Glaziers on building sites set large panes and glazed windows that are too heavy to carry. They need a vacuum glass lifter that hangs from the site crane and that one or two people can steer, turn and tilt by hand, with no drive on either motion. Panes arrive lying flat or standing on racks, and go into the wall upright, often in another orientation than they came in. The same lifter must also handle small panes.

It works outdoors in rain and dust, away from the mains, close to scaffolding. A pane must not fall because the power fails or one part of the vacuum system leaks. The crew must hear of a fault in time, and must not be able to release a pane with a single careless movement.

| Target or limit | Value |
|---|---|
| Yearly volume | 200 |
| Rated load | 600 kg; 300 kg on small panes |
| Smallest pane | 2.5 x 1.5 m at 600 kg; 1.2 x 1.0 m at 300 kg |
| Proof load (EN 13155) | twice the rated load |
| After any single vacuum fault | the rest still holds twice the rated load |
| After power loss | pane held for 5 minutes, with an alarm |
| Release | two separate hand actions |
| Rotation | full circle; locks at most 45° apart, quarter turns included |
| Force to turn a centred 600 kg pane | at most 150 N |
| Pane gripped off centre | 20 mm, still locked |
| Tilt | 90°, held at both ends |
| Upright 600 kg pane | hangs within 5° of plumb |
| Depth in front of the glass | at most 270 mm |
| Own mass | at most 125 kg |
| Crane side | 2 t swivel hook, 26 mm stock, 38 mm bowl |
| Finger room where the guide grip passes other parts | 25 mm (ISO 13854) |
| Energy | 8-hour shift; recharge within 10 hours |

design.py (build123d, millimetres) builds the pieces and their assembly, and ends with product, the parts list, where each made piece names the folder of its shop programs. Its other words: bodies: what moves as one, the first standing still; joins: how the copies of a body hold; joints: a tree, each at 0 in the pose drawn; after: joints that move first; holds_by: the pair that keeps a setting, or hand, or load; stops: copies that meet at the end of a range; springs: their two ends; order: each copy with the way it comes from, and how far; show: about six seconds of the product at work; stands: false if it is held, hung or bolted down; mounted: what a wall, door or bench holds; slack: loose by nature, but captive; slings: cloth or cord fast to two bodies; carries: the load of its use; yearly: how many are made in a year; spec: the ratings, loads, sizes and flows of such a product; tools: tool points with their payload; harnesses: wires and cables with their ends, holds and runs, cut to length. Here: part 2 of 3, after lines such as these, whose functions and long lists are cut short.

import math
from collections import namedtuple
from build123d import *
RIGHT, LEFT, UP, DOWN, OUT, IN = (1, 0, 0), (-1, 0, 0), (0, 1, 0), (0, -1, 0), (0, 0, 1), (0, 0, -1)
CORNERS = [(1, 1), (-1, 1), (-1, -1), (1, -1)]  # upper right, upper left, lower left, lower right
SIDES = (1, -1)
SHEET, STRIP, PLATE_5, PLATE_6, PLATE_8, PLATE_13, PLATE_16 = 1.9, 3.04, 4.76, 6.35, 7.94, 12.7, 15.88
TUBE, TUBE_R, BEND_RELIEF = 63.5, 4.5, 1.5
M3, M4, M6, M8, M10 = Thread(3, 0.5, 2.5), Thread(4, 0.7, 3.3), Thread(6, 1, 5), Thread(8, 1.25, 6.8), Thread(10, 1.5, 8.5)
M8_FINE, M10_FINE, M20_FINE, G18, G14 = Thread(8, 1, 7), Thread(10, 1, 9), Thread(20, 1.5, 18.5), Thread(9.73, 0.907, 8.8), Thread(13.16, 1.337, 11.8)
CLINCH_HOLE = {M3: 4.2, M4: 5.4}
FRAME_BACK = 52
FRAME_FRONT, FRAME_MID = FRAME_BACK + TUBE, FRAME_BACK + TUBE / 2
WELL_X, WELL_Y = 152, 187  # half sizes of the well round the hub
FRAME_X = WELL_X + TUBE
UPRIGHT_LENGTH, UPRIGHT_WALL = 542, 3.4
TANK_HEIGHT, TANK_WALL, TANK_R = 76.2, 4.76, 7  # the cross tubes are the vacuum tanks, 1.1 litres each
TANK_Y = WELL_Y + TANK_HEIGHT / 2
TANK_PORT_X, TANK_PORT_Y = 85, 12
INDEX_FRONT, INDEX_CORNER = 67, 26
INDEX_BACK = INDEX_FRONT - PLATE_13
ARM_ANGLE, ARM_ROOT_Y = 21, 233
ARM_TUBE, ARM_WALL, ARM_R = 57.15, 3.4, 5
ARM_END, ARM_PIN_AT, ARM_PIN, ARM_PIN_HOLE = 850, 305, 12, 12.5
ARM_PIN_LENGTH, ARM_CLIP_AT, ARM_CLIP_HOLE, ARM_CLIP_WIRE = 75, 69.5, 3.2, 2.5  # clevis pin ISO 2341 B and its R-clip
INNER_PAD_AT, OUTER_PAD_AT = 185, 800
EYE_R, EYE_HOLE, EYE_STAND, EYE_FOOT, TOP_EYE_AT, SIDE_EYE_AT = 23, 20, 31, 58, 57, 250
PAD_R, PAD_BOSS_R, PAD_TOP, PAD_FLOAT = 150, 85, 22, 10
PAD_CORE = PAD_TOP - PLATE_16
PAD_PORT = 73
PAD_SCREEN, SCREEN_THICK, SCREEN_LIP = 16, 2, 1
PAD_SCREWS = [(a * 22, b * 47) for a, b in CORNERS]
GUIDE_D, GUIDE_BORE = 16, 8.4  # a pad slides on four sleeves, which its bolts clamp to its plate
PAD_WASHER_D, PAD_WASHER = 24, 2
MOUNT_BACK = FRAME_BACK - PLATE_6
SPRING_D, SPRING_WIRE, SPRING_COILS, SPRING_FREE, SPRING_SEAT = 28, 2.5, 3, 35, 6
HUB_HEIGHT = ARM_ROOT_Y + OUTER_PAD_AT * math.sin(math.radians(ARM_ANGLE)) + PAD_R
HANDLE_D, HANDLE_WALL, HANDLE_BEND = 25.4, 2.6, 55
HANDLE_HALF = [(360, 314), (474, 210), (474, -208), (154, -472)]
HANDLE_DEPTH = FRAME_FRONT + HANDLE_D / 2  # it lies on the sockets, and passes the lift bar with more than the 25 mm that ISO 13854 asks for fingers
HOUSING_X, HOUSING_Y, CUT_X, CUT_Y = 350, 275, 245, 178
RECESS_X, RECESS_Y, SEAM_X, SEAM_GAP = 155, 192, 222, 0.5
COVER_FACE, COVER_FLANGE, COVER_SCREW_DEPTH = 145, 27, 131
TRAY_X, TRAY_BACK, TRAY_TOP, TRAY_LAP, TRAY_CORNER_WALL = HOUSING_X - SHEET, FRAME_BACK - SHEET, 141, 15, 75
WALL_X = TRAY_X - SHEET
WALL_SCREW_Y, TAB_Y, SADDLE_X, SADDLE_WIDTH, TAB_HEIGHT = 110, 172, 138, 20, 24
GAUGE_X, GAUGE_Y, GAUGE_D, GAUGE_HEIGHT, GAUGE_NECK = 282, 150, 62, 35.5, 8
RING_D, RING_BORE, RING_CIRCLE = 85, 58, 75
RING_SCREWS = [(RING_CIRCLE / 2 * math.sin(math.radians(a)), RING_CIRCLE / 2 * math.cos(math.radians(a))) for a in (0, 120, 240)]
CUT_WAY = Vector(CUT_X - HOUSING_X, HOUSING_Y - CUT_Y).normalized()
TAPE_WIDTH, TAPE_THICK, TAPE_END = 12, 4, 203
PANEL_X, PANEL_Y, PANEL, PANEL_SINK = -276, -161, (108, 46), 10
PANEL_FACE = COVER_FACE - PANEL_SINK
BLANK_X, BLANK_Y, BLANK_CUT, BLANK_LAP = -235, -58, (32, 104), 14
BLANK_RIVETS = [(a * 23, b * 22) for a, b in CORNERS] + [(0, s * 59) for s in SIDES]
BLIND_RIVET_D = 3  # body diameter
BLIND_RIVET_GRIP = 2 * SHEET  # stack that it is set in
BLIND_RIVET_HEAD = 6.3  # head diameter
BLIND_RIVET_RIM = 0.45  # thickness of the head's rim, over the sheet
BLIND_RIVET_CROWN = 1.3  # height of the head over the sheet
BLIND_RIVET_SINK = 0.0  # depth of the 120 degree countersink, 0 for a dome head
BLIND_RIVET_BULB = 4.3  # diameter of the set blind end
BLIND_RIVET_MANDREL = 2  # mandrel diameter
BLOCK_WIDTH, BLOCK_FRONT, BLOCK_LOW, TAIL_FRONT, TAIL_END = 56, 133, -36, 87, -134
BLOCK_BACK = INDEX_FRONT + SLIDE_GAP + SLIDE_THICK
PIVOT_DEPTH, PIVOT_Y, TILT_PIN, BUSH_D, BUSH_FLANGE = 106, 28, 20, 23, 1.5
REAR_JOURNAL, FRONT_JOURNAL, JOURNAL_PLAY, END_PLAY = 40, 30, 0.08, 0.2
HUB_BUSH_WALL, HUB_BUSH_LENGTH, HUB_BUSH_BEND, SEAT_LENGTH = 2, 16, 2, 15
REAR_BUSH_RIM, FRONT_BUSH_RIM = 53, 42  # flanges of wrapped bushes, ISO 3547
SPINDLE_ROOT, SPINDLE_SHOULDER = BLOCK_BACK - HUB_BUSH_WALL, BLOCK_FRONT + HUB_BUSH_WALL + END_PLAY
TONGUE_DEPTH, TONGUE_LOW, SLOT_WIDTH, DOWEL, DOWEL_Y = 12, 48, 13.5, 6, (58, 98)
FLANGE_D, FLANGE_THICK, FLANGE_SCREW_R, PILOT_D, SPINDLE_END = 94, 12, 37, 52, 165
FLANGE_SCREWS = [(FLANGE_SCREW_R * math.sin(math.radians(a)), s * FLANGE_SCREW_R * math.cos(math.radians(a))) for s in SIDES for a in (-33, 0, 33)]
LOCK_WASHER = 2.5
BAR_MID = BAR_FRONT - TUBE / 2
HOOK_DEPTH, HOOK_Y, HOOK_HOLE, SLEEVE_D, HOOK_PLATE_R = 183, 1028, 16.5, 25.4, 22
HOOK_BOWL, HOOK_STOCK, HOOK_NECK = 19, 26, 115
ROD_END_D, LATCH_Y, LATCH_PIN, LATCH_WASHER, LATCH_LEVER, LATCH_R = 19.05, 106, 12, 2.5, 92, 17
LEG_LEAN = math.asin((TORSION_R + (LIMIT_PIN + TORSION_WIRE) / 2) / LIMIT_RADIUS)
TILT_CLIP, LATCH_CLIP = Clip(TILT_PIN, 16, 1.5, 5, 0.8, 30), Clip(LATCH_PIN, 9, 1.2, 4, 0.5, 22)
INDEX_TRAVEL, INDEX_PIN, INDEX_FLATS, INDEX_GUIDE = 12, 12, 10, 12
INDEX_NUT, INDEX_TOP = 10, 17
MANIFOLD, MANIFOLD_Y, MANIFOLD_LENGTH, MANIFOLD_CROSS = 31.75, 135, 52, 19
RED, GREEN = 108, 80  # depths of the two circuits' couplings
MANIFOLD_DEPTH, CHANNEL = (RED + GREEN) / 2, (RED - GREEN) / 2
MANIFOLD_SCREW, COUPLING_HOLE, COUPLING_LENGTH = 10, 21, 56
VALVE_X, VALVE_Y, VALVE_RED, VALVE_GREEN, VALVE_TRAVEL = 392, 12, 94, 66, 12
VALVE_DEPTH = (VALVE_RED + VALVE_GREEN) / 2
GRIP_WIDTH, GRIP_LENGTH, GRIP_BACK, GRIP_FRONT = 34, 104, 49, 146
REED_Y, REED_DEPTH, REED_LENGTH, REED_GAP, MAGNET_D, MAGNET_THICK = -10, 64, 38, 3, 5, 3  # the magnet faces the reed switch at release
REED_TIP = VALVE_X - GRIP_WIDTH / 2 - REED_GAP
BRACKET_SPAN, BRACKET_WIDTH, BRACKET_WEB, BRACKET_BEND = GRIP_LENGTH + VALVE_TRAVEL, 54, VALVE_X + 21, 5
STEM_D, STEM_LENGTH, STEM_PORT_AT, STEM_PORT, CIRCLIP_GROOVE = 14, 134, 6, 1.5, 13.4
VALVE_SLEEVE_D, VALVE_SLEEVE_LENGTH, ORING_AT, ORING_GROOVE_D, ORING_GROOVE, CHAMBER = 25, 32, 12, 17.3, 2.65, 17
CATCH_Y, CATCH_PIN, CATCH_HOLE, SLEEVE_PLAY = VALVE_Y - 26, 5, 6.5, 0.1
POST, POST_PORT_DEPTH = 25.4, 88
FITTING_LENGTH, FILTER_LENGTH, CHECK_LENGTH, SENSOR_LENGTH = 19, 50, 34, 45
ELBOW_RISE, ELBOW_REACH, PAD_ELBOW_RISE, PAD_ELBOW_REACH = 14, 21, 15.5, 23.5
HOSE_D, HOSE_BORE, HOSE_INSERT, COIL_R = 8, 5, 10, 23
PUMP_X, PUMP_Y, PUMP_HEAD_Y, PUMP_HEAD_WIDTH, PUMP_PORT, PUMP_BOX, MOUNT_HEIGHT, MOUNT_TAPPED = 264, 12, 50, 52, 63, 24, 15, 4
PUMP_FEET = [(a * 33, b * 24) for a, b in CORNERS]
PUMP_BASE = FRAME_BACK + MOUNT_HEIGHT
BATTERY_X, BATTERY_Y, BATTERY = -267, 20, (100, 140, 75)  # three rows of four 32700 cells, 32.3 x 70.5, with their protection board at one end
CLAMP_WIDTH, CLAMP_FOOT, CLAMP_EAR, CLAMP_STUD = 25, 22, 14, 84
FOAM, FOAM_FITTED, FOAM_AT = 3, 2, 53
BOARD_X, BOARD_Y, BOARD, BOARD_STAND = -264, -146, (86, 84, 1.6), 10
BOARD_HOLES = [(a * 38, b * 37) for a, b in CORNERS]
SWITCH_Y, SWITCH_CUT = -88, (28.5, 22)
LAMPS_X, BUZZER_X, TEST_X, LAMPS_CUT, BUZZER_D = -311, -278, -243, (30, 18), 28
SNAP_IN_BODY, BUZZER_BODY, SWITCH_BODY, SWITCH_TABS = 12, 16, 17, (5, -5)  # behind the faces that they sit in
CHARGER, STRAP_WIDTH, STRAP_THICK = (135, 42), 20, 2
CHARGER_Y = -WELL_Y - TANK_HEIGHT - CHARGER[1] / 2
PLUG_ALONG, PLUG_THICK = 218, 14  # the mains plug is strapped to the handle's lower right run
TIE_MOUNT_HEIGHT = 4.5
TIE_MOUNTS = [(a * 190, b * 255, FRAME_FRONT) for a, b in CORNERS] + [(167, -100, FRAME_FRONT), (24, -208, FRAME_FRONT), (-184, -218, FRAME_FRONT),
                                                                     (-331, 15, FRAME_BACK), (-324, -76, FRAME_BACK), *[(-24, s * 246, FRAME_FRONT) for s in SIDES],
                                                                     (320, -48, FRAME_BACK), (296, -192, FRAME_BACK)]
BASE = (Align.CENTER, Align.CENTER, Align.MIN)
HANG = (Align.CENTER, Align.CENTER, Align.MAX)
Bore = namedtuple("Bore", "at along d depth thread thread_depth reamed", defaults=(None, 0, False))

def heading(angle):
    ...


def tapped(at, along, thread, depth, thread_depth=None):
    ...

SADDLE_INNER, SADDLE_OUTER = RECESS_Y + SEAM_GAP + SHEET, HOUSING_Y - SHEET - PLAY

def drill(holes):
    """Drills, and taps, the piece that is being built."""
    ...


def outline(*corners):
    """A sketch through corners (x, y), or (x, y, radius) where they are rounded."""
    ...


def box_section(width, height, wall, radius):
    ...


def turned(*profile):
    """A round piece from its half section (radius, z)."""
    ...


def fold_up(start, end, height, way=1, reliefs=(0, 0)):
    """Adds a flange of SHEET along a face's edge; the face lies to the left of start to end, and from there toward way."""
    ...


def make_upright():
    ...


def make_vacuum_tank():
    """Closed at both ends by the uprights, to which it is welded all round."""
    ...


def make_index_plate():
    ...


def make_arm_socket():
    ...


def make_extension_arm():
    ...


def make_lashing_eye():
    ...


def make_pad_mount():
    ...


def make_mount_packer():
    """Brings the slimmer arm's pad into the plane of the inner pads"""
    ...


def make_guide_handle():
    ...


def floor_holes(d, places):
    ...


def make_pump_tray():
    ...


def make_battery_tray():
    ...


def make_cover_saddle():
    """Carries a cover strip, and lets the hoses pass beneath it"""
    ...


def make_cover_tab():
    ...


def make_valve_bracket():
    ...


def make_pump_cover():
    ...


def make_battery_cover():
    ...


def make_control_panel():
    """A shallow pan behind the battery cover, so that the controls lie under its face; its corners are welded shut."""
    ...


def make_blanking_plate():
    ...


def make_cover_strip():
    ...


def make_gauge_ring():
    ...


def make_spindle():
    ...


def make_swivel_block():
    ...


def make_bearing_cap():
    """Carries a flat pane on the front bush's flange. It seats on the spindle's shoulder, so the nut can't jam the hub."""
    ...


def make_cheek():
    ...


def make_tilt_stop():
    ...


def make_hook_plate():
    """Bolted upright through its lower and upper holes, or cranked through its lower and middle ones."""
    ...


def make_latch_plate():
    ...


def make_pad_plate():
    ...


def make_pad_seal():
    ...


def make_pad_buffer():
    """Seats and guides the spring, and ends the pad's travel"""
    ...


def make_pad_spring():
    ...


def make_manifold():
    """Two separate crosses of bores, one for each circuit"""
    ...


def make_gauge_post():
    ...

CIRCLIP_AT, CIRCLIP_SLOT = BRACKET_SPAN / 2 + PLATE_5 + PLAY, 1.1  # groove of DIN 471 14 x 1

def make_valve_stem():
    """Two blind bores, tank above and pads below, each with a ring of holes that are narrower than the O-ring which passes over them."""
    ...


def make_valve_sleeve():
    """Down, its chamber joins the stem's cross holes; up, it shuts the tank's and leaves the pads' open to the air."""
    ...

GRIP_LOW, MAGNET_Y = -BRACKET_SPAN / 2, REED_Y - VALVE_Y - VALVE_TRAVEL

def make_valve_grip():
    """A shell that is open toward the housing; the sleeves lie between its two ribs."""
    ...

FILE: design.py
# Electrics

def make_battery_clamp():
    half, high = BATTERY[1] / 2 + 0.5, BATTERY[2] + FOAM_FITTED
    right = [(half + CLAMP_FOOT, 0), (half + CLAMP_FOOT, SHEET), (half + SHEET, SHEET, SHEET), (half + SHEET, high + SHEET, 2 * SHEET)]
    inside = [(half, high, SHEET), (half, 0, 2 * SHEET)]
    with BuildPart() as clamp:
        with BuildSketch(Plane.YZ):
            add(outline(*inside, *right, *[(-y, *rest) for y, *rest in reversed(inside + right)]))
        extrude(amount=CLAMP_WIDTH / 2, both=True)
        reach = BATTERY[0] / 2 - SHEET + 0.5
        with Locations((0, 0, high)):
            Box(2 * reach, CLAMP_WIDTH, SHEET, align=BASE)
        for s in SIDES:
            fold_up(Vector(s * reach, -s * CLAMP_WIDTH / 2, high + SHEET), Vector(s * reach, s * CLAMP_WIDTH / 2, high + SHEET), CLAMP_EAR, -1)
        floor_holes(5, [(0, s * CLAMP_STUD) for s in SIDES])
    return clamp.part


def make_control_board():
    with BuildPart() as board:
        Box(*BOARD, align=BASE)
        with Locations(*BOARD_HOLES):
            Hole(1.6)
    return board.part


# Bought parts, modelled simply

def hexagon(flats, z, height, mode=Mode.ADD):
    with BuildSketch(Plane.XY.offset(z), mode=Mode.PRIVATE) as section:
        RegularPolygon(flats / 2, 6, major_radius=False)
    extrude(section.sketch, height, mode=mode)


def barrel(d, z, height, mode=Mode.ADD):
    with Locations((0, 0, z + height / 2)):
        Cylinder(d / 2, abs(height), mode=mode)


def make_ring(bore, outside, thickness):
    with BuildPart() as ring:
        barrel(outside, 0, thickness)
        if bore:
            Hole(bore / 2)
    return ring.part


def make_cap_screw(d, length, head, key):
    with BuildPart() as screw:
        barrel(head, 0, d)
        chamfer(screw.edges().sort_by(Axis.Z)[-1], d / 10)
        barrel(d, 0, -length)
        hexagon(key, d, -0.55 * d, Mode.SUBTRACT)
    return screw.part


def make_button_screw(d, length, head, key):
    with BuildPart() as screw:
        add(turned((0, -length), (d / 2, -length), (d / 2, 0), (head / 2, 0), (head / 2, 0.1 * d), (0.38 * head, 0.38 * d), (0.22 * head, 0.55 * d), (0, 0.55 * d)))
        hexagon(key, 0.55 * d, -0.35 * d, Mode.SUBTRACT)
    return screw.part


def make_slide_screw():
    with BuildPart() as screw:
        add(turned((0, -20), (2, -20), (2, -2.48), (4.48, 0), (0, 0)))
        hexagon(2.5, 0, -1.8, Mode.SUBTRACT)
    return screw.part


def make_bolt(d, length, flats, head):
    with BuildPart() as bolt:
        hexagon(flats, 0, head)
        barrel(d, 0, -length)
    return bolt.part


def make_lock_nut(d, flats, height, overall):
    with BuildPart() as nut:
        hexagon(flats, 0, height)
        barrel(0.9 * flats, 0, overall)
        Hole(d / 2)
    return nut.part


def make_thin_nut(d, flats, height):
    with BuildPart() as nut:
        hexagon(flats, 0, height)
        Hole(d / 2)
    return nut.part


def make_blind_rivet_body():
    bore, back = BLIND_RIVET_MANDREL / 2, -BLIND_RIVET_GRIP
    with BuildPart() as body:
        with BuildSketch(Plane.XZ):
            with BuildLine():
                Polyline((BLIND_RIVET_HEAD / 2, BLIND_RIVET_RIM), (BLIND_RIVET_HEAD / 2, 0), (BLIND_RIVET_D / 2, -BLIND_RIVET_SINK), (BLIND_RIVET_D / 2, back))
                Spline((BLIND_RIVET_D / 2, back), (BLIND_RIVET_BULB / 2, back - 0.4 * BLIND_RIVET_D), (0.54 * BLIND_RIVET_D, back - BLIND_RIVET_D), tangents=((1, 0), (-0.2, -1)))  # swollen by the mandrel
                Polyline((0.54 * BLIND_RIVET_D, back - BLIND_RIVET_D), (bore, back - BLIND_RIVET_D), (bore, BLIND_RIVET_CROWN))
                ThreePointArc((bore, BLIND_RIVET_CROWN), (0.32 * BLIND_RIVET_HEAD, BLIND_RIVET_RIM + 0.72 * (BLIND_RIVET_CROWN - BLIND_RIVET_RIM)), (BLIND_RIVET_HEAD / 2, BLIND_RIVET_RIM))
            make_face()
        revolve(axis=Axis.Z)
    return body.part


def make_blind_rivet_mandrel():
    top, tail = 0.3 * BLIND_RIVET_CROWN, -BLIND_RIVET_GRIP - BLIND_RIVET_D
    with BuildPart() as mandrel:
        with Locations((0, 0, (top + tail) / 2)):
            Cylinder(BLIND_RIVET_MANDREL / 2, top - tail)  # broken off inside the head
        with Locations((0, 0, tail - 0.2 * BLIND_RIVET_D)):
            Cylinder(0.46 * BLIND_RIVET_D, 0.4 * BLIND_RIVET_D)
        fillet(mandrel.edges().group_by(Axis.Z)[0], 0.25 * BLIND_RIVET_D)
    return mandrel.part


def make_castle_nut():
    with BuildPart() as nut:
        hexagon(30, 0, 16)
        barrel(28, 16, 6)
        with Locations((0, 0, 16)):
            for angle in (0, 60, 120):
                Box(40, 4.5, 6, rotation=(0, 0, angle), align=BASE, mode=Mode.SUBTRACT)
        Hole(M20_FINE.d / 2)
    return nut.part


def make_clinch_nut(size, outside, height):
    bore, shank = size.d / 2, CLINCH_HOLE[size] / 2
    return turned((bore, -0.9), (shank, -0.9), (shank, 0), (outside / 2, 0), (outside / 2, height), (bore, height))


def make_spring_pin(d, length):
    """As it sits in its hole; free, it is a tenth thicker."""
    with BuildPart() as pin:
        barrel(d, 0, length)
        chamfer(pin.edges().filter_by(GeomType.CIRCLE), d / 10)
        Hole(0.3 * d)
        Box(d, d / 8, length, align=(Align.MIN, Align.CENTER, Align.MIN), mode=Mode.SUBTRACT)
    return pin.part


def make_safety_clip(size):
    """Its forked leaf slides into the pin's groove, and its other leaf springs over the pin's end."""
    half, t, high = 0.6 * size.width, size.strip, size.slot + size.end / 2
    with BuildPart() as clip:
        with BuildSketch(Plane.XZ):
            add(outline((-size.pin / 2, 0), (half, 0, 2 * t), (half, high, 2 * t), (3 - half, high), (-half, high + 2), (-half, high + 2 - t), (3 - half, high - t),
                        (half - t, high - t, t), (half - t, t, t), (-size.pin / 2, t)))
        extrude(amount=size.width / 2, both=True)
        barrel(size.pin + 0.2, t, high, Mode.SUBTRACT)
        with BuildSketch():
            SlotCenterPoint((-half / 2, 0), (0, 0), size.groove)
        extrude(amount=t, mode=Mode.SUBTRACT)
    return clip.part


def make_hub_bush(bore, flange):
    outer, low, rim = bore / 2 + HUB_BUSH_WALL + 0.03, HUB_BUSH_WALL - HUB_BUSH_LENGTH, flange / 2
    return turned((bore / 2, low), (outer, low), (outer, 0, HUB_BUSH_BEND), (rim, 0), (rim, HUB_BUSH_WALL), (bore / 2, HUB_BUSH_WALL, HUB_BUSH_BEND + HUB_BUSH_WALL))


def make_tilt_bush():
    outer = BUSH_D / 2 + 0.025
    return turned((TILT_PIN / 2, -15), (outer, -15), (outer, 0, BUSH_FLANGE), (15, 0), (15, BUSH_FLANGE), (TILT_PIN / 2, BUSH_FLANGE, 2 * BUSH_FLANGE))


def make_plunger_body(thread, length, flats, height, pin):
    with BuildPart() as body:
        barrel(thread.d, 0, -length)
        hexagon(flats, 0, height)
        Hole(pin / 2 + 0.03)
    return body.part


INDEX_THREAD, CATCH_THREAD = TAIL_FRONT - INDEX_FRONT - 1, 7


def make_index_body():
    """Guides the pin by two flats, so that the T-handle can't turn; the lock nut holds it in line with the tail, where it passes between the cheeks."""
    with BuildPart() as body:
        barrel(M20_FINE.d, -INDEX_THREAD, INDEX_THREAD + INDEX_TOP)
        hexagon(22, INDEX_TOP, -6)
        barrel(INDEX_PIN + 0.06, -INDEX_THREAD, INDEX_THREAD + INDEX_TOP - INDEX_GUIDE, Mode.SUBTRACT)
        with BuildSketch(Plane.XY.offset(INDEX_TOP)):
            Circle(INDEX_PIN / 2 + 0.03)
            Rectangle(INDEX_FLATS + 0.06, 2 * INDEX_PIN, mode=Mode.INTERSECT)
        extrude(amount=-INDEX_GUIDE, mode=Mode.SUBTRACT)
    return body.part


def make_index_pin():
    r, tip = INDEX_PIN / 2, -INDEX_THREAD - INDEX_TRAVEL
    with BuildPart() as pin:
        with BuildSketch(Plane.YZ):
            add(outline((-9, 24), (9, 24), (12, 35, 6), (32, 36, 4), (32, 46, 4), (0, 50, 60), (-32, 46, 4), (-32, 36, 4), (-12, 35, 6)))
        extrude(amount=7, both=True)
        add(turned((0, tip), (r - 1, tip), (r, tip + 1), (r, INDEX_TOP), (11, INDEX_TOP), (10, 28), (0, 28)))
        with Locations(*[(s * (INDEX_FLATS + r) / 2, 0, INDEX_TOP) for s in SIDES]):
            Box(r, INDEX_PIN, INDEX_GUIDE + INDEX_TRAVEL, align=HANG, mode=Mode.SUBTRACT)
    return pin.part


def make_catch_pin():
    tip = -CATCH_THREAD - CATCH_PIN
    return turned((0, tip), (CATCH_PIN / 2, tip, 0.5), (CATCH_PIN / 2, 6), (6.5, 6), (6.5, 14), (10.5, 19, 2), (9, 26, 4), (0, 26))


def make_arm_pin():
    with BuildPart() as pin:
        add(turned((0, -ARM_PIN_LENGTH), (ARM_PIN / 2 - 1.5, -ARM_PIN_LENGTH), (ARM_PIN / 2, 3 - ARM_PIN_LENGTH), (ARM_PIN / 2, 0), (10, 0), (10, 4, 1.5), (0, 4)))
        drill([Bore((ARM_PIN, 0, -ARM_CLIP_AT), LEFT, ARM_CLIP_HOLE, 2 * ARM_PIN)])
    return pin.part


def make_r_clip():
    wire, length = ARM_CLIP_WIRE, 45
    grip, loop, bend, y = (ARM_PIN + wire) / 2 + 0.05, 2.4 * wire, 2 * wire, 3.2 * wire
    x = math.sqrt((grip + bend) ** 2 - y ** 2)
    back = -x - math.sqrt((bend + loop) ** 2 - (y - loop) ** 2)
    f, g, tip = loop / (loop + bend), grip / (grip + bend), length + back - loop - wire / 2
    with BuildPart() as clip:
        with BuildLine() as path:
            Line((tip, 0), (back, 0))
            a = TangentArc((back, 0), (back + f * (-x - back), loop + f * (y - loop)), tangent=(-1, 0))
            b = TangentArc(a @ 1, (-g * x, g * y), tangent=a % 1)
            c = TangentArc(b @ 1, (g * x, g * y), tangent=b % 1)
            TangentArc(c @ 1, (x + 0.77 * bend, y - 0.64 * bend), tangent=c % 1)
        with BuildSketch(Plane((tip, 0, 0), z_dir=LEFT)):
            Circle(wire / 2)
        sweep(path=path.line)
    return clip.part


def make_circlip():
    with BuildPart() as clip:
        with BuildSketch():
            with Locations((0, 0.4)):
                Circle(CIRCLIP_GROOVE / 2 + 1.7)
            with Locations((0, -7.5)):
                RectangleRounded(10, 5, 1.5)
                Rectangle(3.3, 6, mode=Mode.SUBTRACT)
            Circle(CIRCLIP_GROOVE / 2, mode=Mode.SUBTRACT)
        extrude(amount=1)
    return clip.part


def make_o_ring():
    with BuildPart() as ring:
        Torus(STEM_D / 2 + 1, 1)
    return ring.part


def make_tube_plug(size, wall, radius):
    with BuildPart() as plug:
        with BuildSketch():
            RectangleRounded(size, size, radius)
        extrude(amount=4)
        fillet(plug.edges().group_by(Axis.Z)[-1], 2)
        with BuildSketch():
            shank = size - 2 * wall + 0.08  # as squeezed, without its ribs
            add(box_section(shank, shank, 2, 3))
        extrude(amount=-15)
    return plug.part


def make_handle_plug():
    shank = HANDLE_D / 2 - HANDLE_WALL + 0.04  # as squeezed, without its ribs
    return turned((0, 0), (shank - 2, 0), (shank - 2, -12), (shank, -12), (shank, 0), (HANDLE_D / 2, 0), (HANDLE_D / 2, 3, 2), (0, 3))


def make_crane_hook():
    """Its bowl is centred on the origin, and its mouth opens toward +x."""
    middle = HOOK_BOWL + HOOK_STOCK / 2
    spine = [(0, 80, 11), (-7, 58, 11), (-24, 30, 12), (-middle, 0, 13), (-0.71 * middle, -0.71 * middle, 13), (0, -middle, 13), (0.71 * middle, -0.71 * middle, 12), (middle, 0, 9), (middle + 3, 22, 5)]
    with BuildPart() as hook:
        with BuildLine(mode=Mode.PRIVATE):
            path = Spline(*[(x, 0, z) for x, z, _ in spine], tangents=((0, 0, -1), (0.2, 0, 1)))
        for x, z, radius in spine:
            with BuildSketch(Plane((x, 0, z), x_dir=UP, z_dir=path.tangent_at(Vector(x, 0, z)))):
                Circle(radius)
        loft()
        add(turned((0, 76), (12, 76), (19, 88), (19, HOOK_NECK - 15), (9, HOOK_NECK - 15), (9, HOOK_NECK), (14, HOOK_NECK), (14, HOOK_NECK + 10), (0, HOOK_NECK + 10)))
        with BuildSketch(Plane.XZ):  # the safety catch, shut
            Polygon((2, 66), (middle - 1, 17), (middle + 2, 19), (9, 71), align=None)
        extrude(amount=3, both=True)
    return hook.part


def make_hook_swivel():
    with BuildPart() as swivel:
        add(turned((9.05, HOOK_NECK - 14), (27, HOOK_NECK - 14, 8), (27, HOOK_NECK + 24, 10), (0, HOOK_NECK + 24), (0, HOOK_NECK + 10.5), (14.5, HOOK_NECK + 10.5), (14.5, HOOK_NECK), (9.05, HOOK_NECK)))
        with BuildSketch(Plane.XZ):
            add(outline((-19, HOOK_NECK + 20), (19, HOOK_NECK + 20), (19, HOOK_NECK + 66, 18), (-19, HOOK_NECK + 66, 18)))
            with Locations((0, HOOK_NECK + 46)):
                Circle(9, mode=Mode.SUBTRACT)
        extrude(amount=10, both=True)
    return swivel.part


def make_inline_part(d, length, tube=6):
    """A G1/8 stud with a body of that size and a push-in socket: fitting or non-return valve."""
    with BuildPart() as body:
        barrel(G18.d, 0, -6)
        hexagon(13, 0, 5)
        barrel(d, 5, length - 7.5)
        barrel(10, 5, length - 5)
        barrel(tube + 0.2, length, -15, Mode.SUBTRACT)
        Hole(tube / 3)
    return body.part


def make_filter():
    """A clear barrel on a swivelling stud, with a drain cock toward +x."""
    with BuildPart() as trap:
        barrel(G18.d, 0, -6)
        hexagon(17, 0, 8)
        barrel(26, 8, FILTER_LENGTH - 20)
        barrel(10, 8, FILTER_LENGTH - 8)
        with Locations(Plane((0, 0, FILTER_LENGTH / 2), z_dir=RIGHT)):
            barrel(7, 0, 20)
            barrel(12, 20, 7)
        barrel(6.2, FILTER_LENGTH, -15, Mode.SUBTRACT)
        Hole(2)
    return trap.part


def make_elbow(thread, tube, flats, body, rise, reach):
    with BuildPart() as elbow:
        barrel(thread.d, 0, -6)
        hexagon(flats, 0, 5)
        barrel(body, 5, rise + body / 2 - 5)
        chamfer(elbow.edges().sort_by(Axis.Z)[-1], 2)
        with Locations(Plane((0, 0, rise), z_dir=RIGHT)):
            Cylinder(body / 2 - 0.5, reach, align=BASE)
        drill([Bore((0, 0, -6), OUT, 0.7 * tube, rise + 8), Bore((reach, 0, rise), LEFT, 0.6 * tube, reach), Bore((reach, 0, rise), LEFT, tube + 0.1, 15)])
    return elbow.part


def make_screw_plug():
    with BuildPart() as plug:
        barrel(G18.d, 0, -6)
        barrel(14, 0, 3)
        hexagon(5, 3, -5, Mode.SUBTRACT)
    return plug.part


def make_coupling():
    with BuildPart() as coupling:
        add(turned((0, -8), (G14.d / 2, -8), (G14.d / 2, 0), (7.5, 0), (7.5, 16), (10, 16), (10, 21), (9, 22), (9, 28), (10, 29), (10, 34), (5.5, 34), (5.5, 44), (6.5, 44), (6.5, COUPLING_LENGTH), (0, COUPLING_LENGTH)))
        hexagon(17, 0, 13)
        hexagon(14, 38, 9)
        barrel(HOSE_D, COUPLING_LENGTH, -12, Mode.SUBTRACT)
        Hole(2.5)
    return coupling.part


def make_grommet():
    return turned((4, 2), (8, 2, 1), (8, 0), (6, 0), (6, -SHEET), (7, -SHEET), (5.5, -SHEET - 2.5), (4, -SHEET - 2.5))

def make_gauge_case():
    with BuildPart() as case:
        add(turned((0, GAUGE_NECK), (GAUGE_D / 2 - 1, GAUGE_NECK, 2), (GAUGE_D / 2 - 1, GAUGE_HEIGHT - 6), (GAUGE_D / 2, GAUGE_HEIGHT - 6), (GAUGE_D / 2, GAUGE_HEIGHT - 1),
                   (RING_BORE / 2 - 0.5, GAUGE_HEIGHT - 1), (RING_BORE / 2 - 0.5, GAUGE_HEIGHT + 3, 1), (26.5, GAUGE_HEIGHT + 3), (26.5, GAUGE_HEIGHT - 2), (0, GAUGE_HEIGHT - 2)))
        Box(14, 14, GAUGE_NECK, align=BASE)
        barrel(G14.d, 0, -11)
        barrel(2.5, 0, -11, Mode.SUBTRACT)
        barrel(2, GAUGE_HEIGHT - 2, 2.6)  # the pointer's arbor
    return case.part


def make_gauge_dial():
    with BuildPart() as dial:
        with BuildSketch(Plane.XY.offset(GAUGE_HEIGHT - 2)):
            Circle(26.4)
            Circle(2, mode=Mode.SUBTRACT)
            with PolarLocations(22.5, 21, -45, 270, endpoint=True):
                Rectangle(4, 0.7, mode=Mode.SUBTRACT)
        extrude(amount=0.5)
    return dial.part


def make_gauge_pointer():
    with BuildPart() as pointer:
        with BuildSketch(Plane.XY.offset(GAUGE_HEIGHT - 1)):
            Circle(3)
            Polygon((-1.5, -8), (1.5, -8), (0.3, 21), (-0.3, 21), rotation=60, align=None)
            Circle(1, mode=Mode.SUBTRACT)
        extrude(amount=1.5)
    return pointer.part


def make_vacuum_sensor():
    with BuildPart() as sensor:
        barrel(G18.d, 0, -6)
        hexagon(17, 0, 8)
        barrel(17, 8, SENSOR_LENGTH - 14)
        barrel(9, 8, SENSOR_LENGTH - 8)
        barrel(3, 0, -6, Mode.SUBTRACT)
    return sensor.part


def make_vacuum_pump():
    """A motor between two diaphragm heads, on a foot plate."""
    with BuildPart() as pump:
        Box(78, 62, 3, align=BASE)
        with Locations(*PUMP_FEET):
            Hole(2.2)
        with Locations((0, 0, 28)):
            Cylinder(25.5, 2 * PUMP_HEAD_Y, rotation=(90, 0, 0))
            Box(PUMP_BOX, PUMP_BOX, 38, align=BASE)  # terminal box
        with BuildSketch(Plane.XY.offset(2)):
            with Locations(*[(0, s * PUMP_HEAD_Y) for s in SIDES]):
                RectangleRounded(PUMP_HEAD_WIDTH, 36, 6)
        extrude(amount=PUMP_PORT + 7)
        with Locations(*[Plane((PUMP_HEAD_WIDTH / 2, s * PUMP_HEAD_Y, PUMP_PORT), z_dir=RIGHT) for s in SIDES]):
            Cylinder(6, 14, align=BASE)  # exhaust silencers
        drill([tapped((-PUMP_HEAD_WIDTH / 2, s * PUMP_HEAD_Y, PUMP_PORT), RIGHT, G18, 12, 8) for s in SIDES])
    return pump.part


def make_pump_mount():
    with BuildPart() as mount:
        barrel(15, 0, MOUNT_HEIGHT)
        barrel(M4.d, 0, -10)
        barrel(M4.d, MOUNT_HEIGHT, -MOUNT_TAPPED, Mode.SUBTRACT)
    return mount.part


def make_battery():
    with BuildPart() as battery:
        Box(*BATTERY, align=BASE)
        fillet(battery.edges(), 3)
    return battery.part


def make_battery_foam():
    with BuildPart() as foam:
        Box(CLAMP_WIDTH, CLAMP_WIDTH, FOAM, align=HANG)
    return foam.part


def make_cover_seal():
    """Foam tape on a socket's front; the cover's edge presses into it, and keeps rain out of the bay"""
    start, inward = Vector(HOUSING_X, CUT_Y) + CUT_WAY * (TRAY_CORNER_WALL + 1), Vector(-CUT_WAY.Y, CUT_WAY.X) * TAPE_WIDTH
    mitre, low = TAPE_WIDTH * math.tan(math.radians(CUT_WAY.get_angle(Vector(LEFT)) / 2)), HOUSING_Y - TAPE_WIDTH
    with BuildPart() as tape:
        with BuildSketch():
            add(outline((start.X, start.Y), (CUT_X, HOUSING_Y), (TAPE_END, HOUSING_Y), (TAPE_END, low), (CUT_X - mitre, low), (start.X + inward.X, start.Y + inward.Y)))
        extrude(amount=TAPE_THICK / 2, both=True)
    return tape.part


def snap_barbs(length):
    """Two barbs that catch behind the wall, at the ends of a cut-out of that length."""
    with BuildSketch(Plane.XZ, mode=Mode.PRIVATE) as barbs:
        for s in SIDES:
            add(outline((s * length / 2, -SHEET), (s * (length / 2 + 0.6), -SHEET), (s * length / 2, -9)))
    extrude(barbs.sketch, 4, both=True)


def make_rocker_switch(body, tabs=()):
    with BuildPart() as switch:
        Box(36, 28, 10, align=BASE)  # splash cap over the rocker
        fillet(switch.edges().group_by(Axis.Z)[-1], 3)
        Box(*SWITCH_CUT, body, align=HANG)
        snap_barbs(SWITCH_CUT[0])
        for x in tabs:
            with Locations((x, 0, -body)):
                Box(0.8, 6.3, 9, align=HANG)
    return switch.part


def make_buzzer():
    with BuildPart() as buzzer:
        add(turned((0, -BUZZER_BODY), (BUZZER_D / 2, -BUZZER_BODY), (BUZZER_D / 2, 0), (17, 0), (17, 5, 2), (0, 5)))
        with PolarLocations(7, 6):
            barrel(3, 5, -3, Mode.SUBTRACT)
    return buzzer.part


def make_charge_indicator():
    with BuildPart() as indicator:
        Box(LAMPS_CUT[0] + 4, LAMPS_CUT[1] + 4, 2, align=BASE)
        Box(*LAMPS_CUT, SNAP_IN_BODY, align=HANG)
        snap_barbs(LAMPS_CUT[0])
        with GridLocations(9, 0, 3, 1):
            barrel(5, 2, 1.5)
    return indicator.part


def make_tie_mount():
    with BuildPart() as mount:
        Box(19, 19, 1.5, align=BASE)
        Box(9, 9, TIE_MOUNT_HEIGHT, align=BASE)
        with Locations((0, 0, 1.5)):
            for angle in (0, 90):
                Box(19, 4.2, 1.7, rotation=(0, 0, angle), align=BASE, mode=Mode.SUBTRACT)
    return mount.part


def make_charger():
    with BuildPart() as charger:
        Box(*CHARGER, TUBE)
        fillet(charger.edges(), TANK_R)
    return charger.part


def make_charger_strap():
    with BuildPart() as strap:
        with BuildSketch(Plane.YZ):
            add(box_section(TANK_HEIGHT + CHARGER[1] + 2 * STRAP_THICK, TUBE + 2 * STRAP_THICK, STRAP_THICK, TANK_R + STRAP_THICK))
        extrude(amount=STRAP_WIDTH / 2, both=True)
    return strap.part


def plug_section(grow):
    """A Europlug's six-sided section (EN 50075), lying on the handle."""
    low = HANDLE_D / 2
    return [(s * (x + grow), y) for s in SIDES for x, y in ((11, low - grow), (17.5, low + PLUG_THICK / 2), (11, low + PLUG_THICK + grow))[::s]]


def make_mains_plug():
    with BuildPart() as plug:
        with BuildSketch():
            add(outline(*plug_section(0)))
        extrude(amount=18, both=True)
        with Locations((0, HANDLE_D / 2 + PLUG_THICK / 2)):
            barrel(9, 18, 14)
            with GridLocations(19, 0, 2, 1):
                barrel(4, -18, -19)
    return plug.part


def make_plug_strap():
    with BuildPart() as strap:
        with BuildSketch():
            for grow, mode in ((STRAP_THICK, Mode.ADD), (0, Mode.SUBTRACT)):
                Circle(HANDLE_D / 2 + grow, mode=mode)
                add(outline((HANDLE_D / 2 + grow, 0), *plug_section(grow)[1:5], (-HANDLE_D / 2 - grow, 0)), mode=mode)
        extrude(amount=15, both=True)
    return strap.part


def pad_port(along):
    """The port of the upper right arm's pad, on the side toward the lifter's middle."""
    return Vector(FRAME_X, ARM_ROOT_Y, PAD_TOP) + heading(ARM_ANGLE) * along + heading(ARM_ANGLE - 90) * PAD_PORT


# Spiral hoses, each laid out as if in the upper right corner: its corner and pad, the depth of its coupling, the way its pad's elbow points,
# points before the coil, the coil's axis and turns (negative: right hand), and points after it
Spiral = namedtuple("Spiral", "corner pad depth elbow lead start end turns tail")
SPIRALS = {
    "Upper right inner hose": Spiral((1, 1), INNER_PAD_AT, RED, -69, [(440, 133, RED)], (484, 128, RED - COIL_R), (488, 66, RED - COIL_R), 6.5, [(450, 78, 52), (434, 150, 40)]),
    "Upper left inner hose": Spiral((-1, 1), INNER_PAD_AT, GREEN, -69, [(444, 135, GREEN)], (492, 133, GREEN - COIL_R), (496, 71, GREEN - COIL_R), 6.5, [(452, 84, 35), (434, 150, 37)]),
    "Lower left inner hose": Spiral((-1, -1), INNER_PAD_AT, RED, -8, [(444, 138, RED)], (496, 146, RED - COIL_R), (498, 208, RED - COIL_R), -6.5, []),
    "Lower right inner hose": Spiral((1, -1), INNER_PAD_AT, GREEN, 5, [(450, 146, GREEN)], (512, 176, GREEN - COIL_R), (520, 238, GREEN - COIL_R), -6.5, []),
    "Upper right arm hose": Spiral((1, 1), OUTER_PAD_AT, GREEN, -150, [(440, 148, GREEN), (490, 178, 90)], (545, 182, 72), (890, 385, 66), -7.5, []),
    "Upper left arm hose": Spiral((-1, 1), OUTER_PAD_AT, RED, -150, [(440, 143, 106), (480, 172, 100)], (530, 182, 72), (890, 385, 66), -8.5, []),
    "Lower left arm hose": Spiral((-1, -1), OUTER_PAD_AT, GREEN, -150, [(450, 126, GREEN), (515, 128, 84)], (570, 200, 72), (890, 385, 66), 7.5, []),
    "Lower right arm hose": Spiral((1, -1), OUTER_PAD_AT, RED, -150, [(450, 135, RED), (520, 140, 104)], (575, 192, 72), (890, 385, 66), 6.5, []),
}


def spiral_path(hose):
    start, end = Vector(hose.start), Vector(hose.end)
    across = (end - start).cross(Vector(OUT)).normalized()
    steps = round(abs(hose.turns) * 8)
    coil = [start + (end - start) * (k / steps) + (Vector(OUT) * math.cos(a) + across * math.sin(a)) * COIL_R
            for k in range(steps + 1) for a in [-2 * math.pi * hose.turns * k / steps]]
    mouth, way = Vector(WALL_X + COUPLING_LENGTH, MANIFOLD_Y, hose.depth), heading(hose.elbow)
    elbow = pad_port(hose.pad) + Vector(0, 0, PAD_ELBOW_RISE) + way * PAD_ELBOW_REACH
    straight = range(-HOSE_INSERT, HOSE_INSERT, 4)
    points = [*[mouth + Vector(RIGHT) * s for s in straight], *map(Vector, hose.lead), *coil, *map(Vector, hose.tail), *[elbow + way * s for s in reversed(straight)]]
    return Edge.make_spline([Vector(p.X * hose.corner[0], p.Y * hose.corner[1], p.Z) for p in points])


def make_spiral_hose(hose):
    path, lengths = spiral_path(hose), 2 * math.ceil(abs(hose.turns))
    spine = Wire([path.trim(k / lengths, (k + 1) / lengths) for k in range(lengths)])
    outside, bore = (Solid.sweep(Wire.make_circle(d / 2, Plane(path @ 0, z_dir=path % 0)), spine).faces().sort_by(lambda face: len(face.edges())) for d in (HOSE_D, HOSE_BORE))
    rims = [Face(end.outer_wire(), [bore[:2].sort_by_distance(end.center())[0].outer_wire()]) for end in outside[:2]]
    with BuildPart() as spiral:
        add(Solid(Shell([*outside[2:], *bore[2:], *rims])), clean=False)
    return spiral.part


# Placing

FACE = Pos(0, 0, HUB_HEIGHT) * Rot(90, 0, 0)


def at(x, y, depth, z_way=OUT, x_way=None):
    """A place in the lifter's face, with the ways that the piece's z and x point."""
    return FACE * Plane((x, y, depth), x_dir=x_way or (UP if z_way[0] else RIGHT), z_dir=z_way).location


def sideways(x):
    """For a plate that is drawn as seen from the side: its right-hand face lies at x."""
    return at(x, 0, 0, LEFT, OUT)


def on_arm(corner, along, depth, aside=0):
    """On a corner's arm: x runs along it, and aside is measured away from the lifter's middle."""
    way = heading(ARM_ANGLE)
    place = Vector(FRAME_X, ARM_ROOT_Y) + way * along + heading(ARM_ANGLE + 90) * aside
    return at(corner[0] * place.X, corner[1] * place.Y, depth, OUT, (corner[0] * way.X, corner[1] * way.Y, 0))


def half_turn(corner):
    """Two corners are mirror images of the other two; their pieces are the same ones turned over."""
    return 0 if corner[0] == corner[1] else 180


def point(x, y, depth):
    return [x, -depth, HUB_HEIGHT + y]


def toward(way):
    return [way[0], -way[2], way[1]]


PADS = [(corner, along) for along in (INNER_PAD_AT, OUTER_PAD_AT) for corner in CORNERS]
ARM_DEPTH = FRAME_BACK + STRIP + ARM_TUBE / 2


def on_pad(depth=0):
    return [on_arm(corner, along, depth) * Rot(0, 0, half_turn(corner)) for corner, along in PADS]


def handle_end(side):
    return (-side * HANDLE_RUNS[1].X, -HANDLE_RUNS[1].Y, 0)


def manifold_port(corner, port, depth):
    """The seat and way out of a port that looks toward the hub, the housing's corner or its waist."""
    a, b = corner
    if port == "hub":
        return (a * (WALL_X - MANIFOLD), b * MANIFOLD_Y, depth), (-a, 0, 0)
    way = b if port == "corner" else -b
    return (a * (WALL_X - MANIFOLD_CROSS), b * MANIFOLD_Y + way * MANIFOLD / 2, depth), (0, way, 0)


def in_port(corner, port, depth, x_way=None):
    seat, way = manifold_port(corner, port, depth)
    return at(*seat, way, x_way)


UPPER_RIGHT, UPPER_LEFT, LOWER_LEFT, LOWER_RIGHT = CORNERS
HOSE_PORTS = [(corner, "corner", depth) for corner in CORNERS for depth in (RED, GREEN)] + [(corner, "waist", depth) for corner in (UPPER_RIGHT, LOWER_RIGHT) for depth in (RED, GREEN)]
SHUT_PORTS = [(UPPER_RIGHT, "hub", RED), (UPPER_LEFT, "hub", GREEN)] + [(LOWER_LEFT, port, depth) for port in ("hub", "waist") for depth in (RED, GREEN)]
GAUGE_PORTS = [(UPPER_RIGHT, "hub", GREEN), (UPPER_LEFT, "hub", RED)]
VALVE_ENDS = [(s, depth) for s in SIDES for depth in (VALVE_RED, VALVE_GREEN)]
COVER_SCREWS = [((a * x, b * y, COVER_SCREW_DEPTH), (a * way[0], b * way[1], 0)) for x, y, way in (
    (HOUSING_X, WALL_SCREW_Y, RIGHT), (RECESS_X, TAB_Y, LEFT), (SADDLE_X, HOUSING_Y, UP), (SADDLE_X, RECESS_Y + SEAM_GAP, DOWN)) for a, b in CORNERS]
COVER_SCREWS += [((-HOUSING_X, 0, COVER_SCREW_DEPTH), LEFT)]
EYES = [(UPPER_RIGHT, TOP_EYE_AT, 1), (UPPER_LEFT, TOP_EYE_AT, 1), (UPPER_LEFT, SIDE_EYE_AT, -1), (LOWER_LEFT, SIDE_EYE_AT, -1)]
HANDLE_RUNS = {1: (Vector(HANDLE_HALF[1]) - Vector(HANDLE_HALF[0])).normalized(), -1: (Vector(HANDLE_HALF[3]) - Vector(HANDLE_HALF[2])).normalized()}
PLUG_PLACE = at(*tuple(Vector(*HANDLE_HALF[2], HANDLE_DEPTH) + HANDLE_RUNS[-1] * PLUG_ALONG), tuple(HANDLE_RUNS[-1]), (HANDLE_RUNS[-1].Y, -HANDLE_RUNS[-1].X, 0))
HOOK_PLACE = at(0, HOOK_Y + HOOK_BOWL - SLEEVE_D / 2, HOOK_DEPTH, UP, OUT)
TORSION_PLACE = at(0, LATCH_Y, BAR_MID, RIGHT, (0, math.sin(LEG_LEAN), -math.cos(LEG_LEAN))) * Rot(180, 0, 0)

if __name__ == "__main__":
    upright, tank, socket, arm, eye = make_upright(), make_vacuum_tank(), make_arm_socket(), make_extension_arm(), make_lashing_eye()
    mount, packer, saddle, tab, cover_seal = make_pad_mount(), make_mount_packer(), make_cover_saddle(), make_cover_tab(), make_cover_seal()
    strip, ring, post, manifold, stem, sleeve = make_cover_strip(), make_gauge_ring(), make_gauge_post(), make_manifold(), make_valve_stem(), make_valve_sleeve()
    cheek, stop, hook_plate, latch_plate = make_cheek(), make_tilt_stop(), make_hook_plate(), make_latch_plate()
    pad_plate, seal, buffer, spring, screen = make_pad_plate(), make_pad_seal(), make_pad_buffer(), make_pad_spring(), make_ring(5, PAD_SCREEN, SCREEN_THICK)
    pad_screw, pad_elbow = make_bolt(8, 45, 13, 5.3), make_elbow(G14, HOSE_D, 16, 15, PAD_ELBOW_RISE, PAD_ELBOW_REACH)
    pad_guide, pad_washer = make_ring(GUIDE_BORE, GUIDE_D, FRAME_BACK - PAD_TOP), make_ring(GUIDE_BORE, PAD_WASHER_D, PAD_WASHER)
    reed_nut, bush, shim, dowel = make_thin_nut(M8_FINE.d, 13, 4), make_tilt_bush(), make_ring(20.1, 28, 2), make_spring_pin(DOWEL, 40)
    frame_plug, arm_plug, arm_pin, r_clip = make_tube_plug(TUBE, UPRIGHT_WALL, TUBE_R), make_tube_plug(ARM_TUBE, ARM_WALL, ARM_R), make_arm_pin(), make_r_clip()
    flange_screw, flange_washer, slide_screw = make_cap_screw(10, 25, 16, 8), make_ring(10.7, 16.6, LOCK_WASHER), make_slide_screw()
    tilt_clip, latch_clip, handle_plug, ring_nut, foam = make_safety_clip(TILT_CLIP), make_safety_clip(LATCH_CLIP), make_handle_plug(), make_clinch_nut(M3, 6.3, 1.5), make_battery_foam()
    bar_bolt, bar_nut, washer_12, washer_16 = make_bolt(12, 110, 18, 7.5), make_lock_nut(12, 18, 10.8, 14.4), make_ring(13, 24, LATCH_WASHER), make_ring(17, 30, 3)
    screw_3, screw_4, screw_6, pump_screw = make_button_screw(3, 6, 5.7, 2), make_button_screw(4, 10, 7.6, 2.5), make_button_screw(6, 12, 10.5, 4), make_cap_screw(4, 6, 7, 3)
    cover_screw, nut_4, clinch_nut, stud, standoff = make_button_screw(4, 8, 7.6, 2.5), make_lock_nut(4, 7, 3.2, 5), make_clinch_nut(M4, 7.9, 2), make_ring(0, 4, 10), make_ring(3, 4.2, BOARD_STAND)
    fitting, vacuum_filter, check_valve = make_inline_part(11.8, FITTING_LENGTH), make_filter(), make_inline_part(12.8, CHECK_LENGTH)
    elbow, gauge_elbow = make_elbow(G18, 6, 13, 12.8, ELBOW_RISE, ELBOW_REACH), make_elbow(G18, 4, 13, 11, ELBOW_RISE, ELBOW_REACH)
    coupling, screw_plug, grommet, o_ring, circlip = make_coupling(), make_screw_plug(), make_grommet(), make_o_ring(), make_circlip()
    gauge, dial, pointer, sensor, pump_mount = make_gauge_case(), make_gauge_dial(), make_gauge_pointer(), make_vacuum_sensor(), make_pump_mount()
    window, tie_mount, rivet, mandrel = make_ring(0, 53, 1.6), make_tie_mount(), make_blind_rivet_body(), make_blind_rivet_mandrel()
    gauge_places = [at(s * GAUGE_X, GAUGE_Y, COVER_FACE - GAUGE_HEIGHT) for s in SIDES]
    assembly = Compound(children=[
        *[at(s * (WELL_X + TUBE / 2), 0, FRAME_MID) * upright for s in SIDES],  # Upright
        *[at(0, s * TANK_Y, FRAME_MID) * tank for s in SIDES],  # Vacuum tank
        at(0, 0, INDEX_BACK) * make_index_plate(),  # Index plate-1
        *[on_arm(c, 0, FRAME_MID) * Rot(half_turn(c), 0, 0) * socket for c in CORNERS],  # Arm socket
        *[on_arm(c, along, FRAME_FRONT - TUBE_R - PLATE_6 + 2, s * TUBE / 2) * Rot(0, 0, half_turn(c) + 90 - 90 * s) * eye for c, along, s in EYES],  # Lashing eye
        *[place * mount for place in on_pad(MOUNT_BACK)],  # Pad mount
        at(0, 0, HANDLE_DEPTH) * make_guide_handle(),  # Guide handle-1
        *[at(s * HANDLE_HALF[0][0], HANDLE_HALF[0][1], HANDLE_DEPTH, handle_end(s), OUT) * handle_plug for s in SIDES],  # Handle plug
        at(0, 0, TRAY_BACK) * make_pump_tray(),  # Pump tray-1
        at(0, 0, TRAY_BACK) * make_battery_tray(),  # Battery tray-1
        at(0, VALVE_Y, VALVE_DEPTH) * make_valve_bracket(),  # Valve bracket-1
        *[at(a * SADDLE_X, 0, FRAME_FRONT, OUT, (b, 0, 0)) * saddle for a, b in CORNERS],  # Cover saddle
        *[at(a * (RECESS_X + SHEET), b * TAB_Y, FRAME_FRONT, (a, 0, 0), (0, a, 0)) * tab for a, b in CORNERS],  # Cover tab
        *[at(a * (WELL_X + TUBE / 2), b * UPRIGHT_LENGTH / 2, FRAME_MID, (0, b, 0)) * frame_plug for a, b in CORNERS],  # Frame plug
        at(0, 0, COVER_FACE) * make_pump_cover(),  # Pump cover-1
        at(0, 0, COVER_FACE) * make_battery_cover(),  # Battery cover-1
        at(PANEL_X, PANEL_Y, PANEL_FACE - SHEET) * make_control_panel(),  # Control panel-1
        at(BLANK_X, BLANK_Y, COVER_FACE - 2 * SHEET) * make_blanking_plate(),  # Blanking plate-1
        *[at(BLANK_X + x, BLANK_Y + y, COVER_FACE) * rivet for x, y in BLANK_RIVETS],  # Cover rivet
        *[at(BLANK_X + x, BLANK_Y + y, COVER_FACE) * mandrel for x, y in BLANK_RIVETS],  # Rivet mandrel
        *[at(0, 0, FRAME_FRONT + TAPE_THICK / 2, (0, 0, a * b), (a, 0, 0)) * cover_seal for a, b in CORNERS],  # Cover seal
        *[at(0, 0, COVER_FACE, OUT, (s, 0, 0)) * strip for s in SIDES],  # Cover strip
        *[at(*place, way) * cover_screw for place, way in COVER_SCREWS],  # Cover screw
        *[at(a * WALL_X, b * WALL_SCREW_Y, COVER_SCREW_DEPTH, (-a, 0, 0)) * clinch_nut for a, b in CORNERS + [(-1, 0)]],  # Clinch nut
        *[at(a * SADDLE_X, b * y, COVER_SCREW_DEPTH, (0, b * s, 0)) * clinch_nut for y, s in ((SADDLE_INNER + STRIP, 1), (SADDLE_OUTER - STRIP, -1)) for a, b in CORNERS],  # Saddle nut
        at(GAUGE_X, GAUGE_Y, COVER_FACE) * ring,  # Green gauge ring-1
        at(-GAUGE_X, GAUGE_Y, COVER_FACE) * ring,  # Red gauge ring-1
        *[at(s * GAUGE_X + x, GAUGE_Y + y, COVER_FACE + SHEET) * screw_3 for s in SIDES for x, y in RING_SCREWS],  # Ring screw
        *[at(s * GAUGE_X + x, GAUGE_Y + y, COVER_FACE - SHEET, IN) * ring_nut for s in SIDES for x, y in RING_SCREWS],  # Cover nut

        *[on_arm(c, 0, ARM_DEPTH) * arm for c in CORNERS],  # Extension arm
        *[on_arm(c, OUTER_PAD_AT, FRAME_BACK) * packer for c in CORNERS],  # Mount packer
        *[on_arm(c, ARM_END, ARM_DEPTH) * Rot(0, 90, 0) * arm_plug for c in CORNERS],  # Arm plug
        *[on_arm(c, ARM_PIN_AT, FRAME_MID, c[1] * TUBE / 2) * Rot(-90 * c[0], 0, 180) * arm_pin for c in CORNERS],  # Arm pin
        *[on_arm(c, ARM_PIN_AT, FRAME_MID, c[1] * (TUBE / 2 - ARM_CLIP_AT + ARM_CLIP_WIRE / 2 + LATCH_WASHER)) * Rot(90 * c[0], 0, 0) * washer_12 for c in CORNERS],  # Arm washer
        *[on_arm(c, ARM_PIN_AT, FRAME_MID, c[1] * (TUBE / 2 - ARM_CLIP_AT)) * Rot(-90 * c[0], 0, 180) * r_clip for c in CORNERS],  # Arm clip
        *[place * pad_plate for place in on_pad()],  # Pad plate
        *[place * seal for place in on_pad()],  # Pad seal
        *[place * Pos(0, -PAD_PORT) * screen for place in on_pad(PAD_CORE - SCREEN_THICK)],  # Pad screen
        *[place * Pos(x, y) * pad_guide for place in on_pad(PAD_TOP) for x, y in PAD_SCREWS],  # Pad guide
        *[place * Pos(x, y) * pad_washer for place in on_pad(FRAME_BACK) for x, y in PAD_SCREWS],  # Pad washer
        *[place * Pos(x, y) * pad_screw for place in on_pad(FRAME_BACK + PAD_WASHER) for x, y in PAD_SCREWS],  # Pad screw
        *[place * spring for place in on_pad(PAD_TOP - SPRING_SEAT)],  # Pad spring
        *[place * Rot(180, 0, 0) * buffer for place in on_pad(MOUNT_BACK)],  # Pad buffer
        *[at(h.corner[0] * pad_port(h.pad).X, h.corner[1] * pad_port(h.pad).Y, PAD_TOP, OUT, (h.corner[0] * heading(h.elbow).X, h.corner[1] * heading(h.elbow).Y, 0)) * pad_elbow for h in SPIRALS.values()],  # Pad elbow
        FACE * make_spiral_hose(SPIRALS["Upper right inner hose"]),  # Upper right inner hose-1
        FACE * make_spiral_hose(SPIRALS["Upper left inner hose"]),  # Upper left inner hose-1
        FACE * make_spiral_hose(SPIRALS["Lower left inner hose"]),  # Lower left inner hose-1
        FACE * make_spiral_hose(SPIRALS["Lower right inner hose"]),  # Lower right inner hose-1
        FACE * make_spiral_hose(SPIRALS["Upper right arm hose"]),  # Upper right arm hose-1
        FACE * make_spiral_hose(SPIRALS["Upper left arm hose"]),  # Upper left arm hose-1
        FACE * make_spiral_hose(SPIRALS["Lower left arm hose"]),  # Lower left arm hose-1
        FACE * make_spiral_hose(SPIRALS["Lower right arm hose"]),  # Lower right arm hose-1

        *[at(a * WALL_X, b * MANIFOLD_Y, MANIFOLD_DEPTH, OUT, (a, 0, 0)) * manifold for a, b in CORNERS],  # Manifold
        *[at(a * TRAY_X, b * MANIFOLD_Y + s * MANIFOLD_SCREW, MANIFOLD_DEPTH, (a, 0, 0)) * screw_4 for a, b in CORNERS for s in SIDES],  # Manifold screw
        *[at(a * WALL_X, b * MANIFOLD_Y, depth, (a, 0, 0)) * coupling for a, b in CORNERS for depth in (RED, GREEN)],  # Coupling
        *[in_port(*port) * fitting for port in HOSE_PORTS],  # Hose fitting
        *[in_port(*port) * screw_plug for port in SHUT_PORTS],  # Screw plug
        *[in_port(*port, DOWN) * gauge_elbow for port in GAUGE_PORTS],  # Gauge elbow
        *[in_port(LOWER_RIGHT, "hub", depth, DOWN) * vacuum_filter for depth in (RED, GREEN)],  # Filter
        *[in_port(UPPER_LEFT, "waist", depth) * sensor for depth in (RED, GREEN)],  # Vacuum sensor
        *[at(s * GAUGE_X, GAUGE_Y, FRAME_BACK, OUT, (s, 0, 0)) * post for s in SIDES],  # Gauge post
        *[at(s * GAUGE_X, GAUGE_Y, TRAY_BACK, IN) * screw_6 for s in SIDES],  # Post screw
        *[at(s * (GAUGE_X - POST / 2), GAUGE_Y, POST_PORT_DEPTH, (-s, 0, 0), DOWN) * gauge_elbow for s in SIDES],  # Post elbow
        *[place * gauge for place in gauge_places],  # Gauge
        *[place * dial for place in gauge_places],  # Gauge dial
        *[place * pointer for place in gauge_places],  # Gauge pointer
        *[place * Pos(0, 0, GAUGE_HEIGHT + 1.2) * window for place in gauge_places],  # Gauge window
        *[at(VALVE_X, VALVE_Y, depth, UP) * stem for depth in (VALVE_RED, VALVE_GREEN)],  # Valve stem
        *[at(VALVE_X, VALVE_Y, depth, UP) * sleeve for depth in (VALVE_RED, VALVE_GREEN)],  # Valve sleeve
        *[at(VALVE_X, VALVE_Y + s * ORING_AT, depth, UP) * o_ring for s, depth in VALVE_ENDS],  # Valve seal
        *[at(VALVE_X, VALVE_Y + s * CIRCLIP_AT, depth, (0, s, 0), (0, 0, s)) * circlip for s, depth in VALVE_ENDS],  # Stem circlip
        *[at(VALVE_X, VALVE_Y + s * STEM_LENGTH / 2, depth, (0, s, 0), LEFT) * elbow for s, depth in VALVE_ENDS],  # Valve elbow
        *[at(TRAY_X, VALVE_Y + s * (STEM_LENGTH / 2 + ELBOW_RISE), depth, RIGHT) * grommet for s, depth in VALVE_ENDS],  # Grommet
        at(VALVE_X, VALVE_Y, 0) * make_valve_grip(),  # Valve grip-1
        at(VALVE_X - GRIP_WIDTH / 2, VALVE_Y + MAGNET_Y, REED_DEPTH, RIGHT) * make_ring(0, MAGNET_D, MAGNET_THICK),  # Valve magnet-1
        at(REED_TIP, REED_Y, REED_DEPTH, LEFT) * make_ring(0, M8_FINE.d, REED_LENGTH),  # Reed sensor-1
        *[at(x, REED_Y, REED_DEPTH, way) * reed_nut for x, way in ((TRAY_X, RIGHT), (WALL_X, LEFT))],  # Reed nut
        at(BRACKET_WEB + PLATE_5, CATCH_Y, VALVE_DEPTH, RIGHT) * make_plunger_body(M10_FINE, CATCH_THREAD, 13, 6, CATCH_PIN),  # Catch body-1

        at(BRACKET_WEB + PLATE_5, CATCH_Y, VALVE_DEPTH, RIGHT) * make_catch_pin(),  # Catch pin-1
        *[at(TANK_PORT_X, b * (TANK_Y + s * TANK_PORT_Y), FRAME_FRONT) * elbow for b in SIDES for s in (-1, 1)],  # Tank elbow
        *[at(TANK_PORT_X, s * TANK_Y, FRAME_BACK, IN) * screw_plug for s in SIDES],  # Drain plug
        at(PUMP_X, PUMP_Y, PUMP_BASE) * make_vacuum_pump(),  # Vacuum pump-1
        *[at(PUMP_X - PUMP_HEAD_WIDTH / 2, PUMP_Y + s * PUMP_HEAD_Y, PUMP_BASE + PUMP_PORT, LEFT) * check_valve for s in SIDES],  # Check valve
        *[at(PUMP_X + x, PUMP_Y + y, FRAME_BACK) * pump_mount for x, y in PUMP_FEET],  # Pump mount
        *[at(PUMP_X + x, PUMP_Y + y, PUMP_BASE + 3) * pump_screw for x, y in PUMP_FEET],  # Pump screw
        *[at(PUMP_X + x, PUMP_Y + y, TRAY_BACK, IN) * nut_4 for x, y in PUMP_FEET],  # Pump nut

        at(BATTERY_X, BATTERY_Y, FRAME_BACK) * make_battery(),  # Battery-1
        at(BATTERY_X, BATTERY_Y, FRAME_BACK) * make_battery_clamp(),  # Battery clamp-1
        *[at(BATTERY_X, BATTERY_Y + s * FOAM_AT, FRAME_BACK + BATTERY[2] + FOAM_FITTED) * foam for s in SIDES],  # Battery foam
        *[at(BATTERY_X, BATTERY_Y + s * CLAMP_STUD, TRAY_BACK) * stud for s in SIDES],  # Clamp stud
        *[at(BATTERY_X, BATTERY_Y + s * CLAMP_STUD, FRAME_BACK + SHEET) * nut_4 for s in SIDES],  # Clamp nut
        at(BOARD_X, BOARD_Y, TRAY_BACK + BOARD_STAND) * make_control_board(),  # Control board-1
        *[at(BOARD_X + x, BOARD_Y + y, TRAY_BACK) * standoff for x, y in BOARD_HOLES],  # Standoff
        *[at(BOARD_X + x, BOARD_Y + y, TRAY_BACK + BOARD_STAND + BOARD[2]) * screw_3 for x, y in BOARD_HOLES],  # Board screw
        at(-TRAY_X, SWITCH_Y, MANIFOLD_DEPTH, LEFT) * make_rocker_switch(SWITCH_BODY, SWITCH_TABS),  # Main switch-1
        at(TEST_X, PANEL_Y, PANEL_FACE, OUT, UP) * make_rocker_switch(SNAP_IN_BODY),  # Test switch-1
        at(BUZZER_X, PANEL_Y, PANEL_FACE) * make_buzzer(),  # Buzzer-1
        at(BUZZER_X, PANEL_Y, PANEL_FACE - SHEET, IN) * make_ring(BUZZER_D, 35, 5),  # Buzzer nut-1
        at(LAMPS_X, PANEL_Y, PANEL_FACE, OUT, UP) * make_charge_indicator(),  # Charge indicator-1
        at(0, CHARGER_Y, FRAME_MID) * make_charger(),  # Charger-1
        at(0, -TANK_Y - CHARGER[1] / 2, FRAME_MID) * make_charger_strap(),  # Charger strap-1
        PLUG_PLACE * make_mains_plug(),  # Mains plug-1
        PLUG_PLACE * make_plug_strap(),  # Plug strap-1
        *[at(*place) * tie_mount for place in TIE_MOUNTS],  # Tie mount

        FACE * make_spindle(),  # Spindle-1
        *[at(x, y, INDEX_BACK - FLANGE_THICK, IN) * flange_washer for x, y in FLANGE_SCREWS],  # Flange washer
        *[at(x, y, INDEX_BACK - FLANGE_THICK - LOCK_WASHER, IN) * flange_screw for x, y in FLANGE_SCREWS],  # Flange screw
        FACE * make_swivel_block(),  # Swivel block-1
        at(0, 0, BLOCK_BACK, IN) * make_hub_bush(REAR_JOURNAL, REAR_BUSH_RIM),  # Rear hub bush-1
        at(0, 0, BLOCK_FRONT) * make_hub_bush(FRONT_JOURNAL, FRONT_BUSH_RIM),  # Front hub bush-1
        at(0, 0, SPINDLE_SHOULDER) * make_bearing_cap(),  # Bearing cap-1
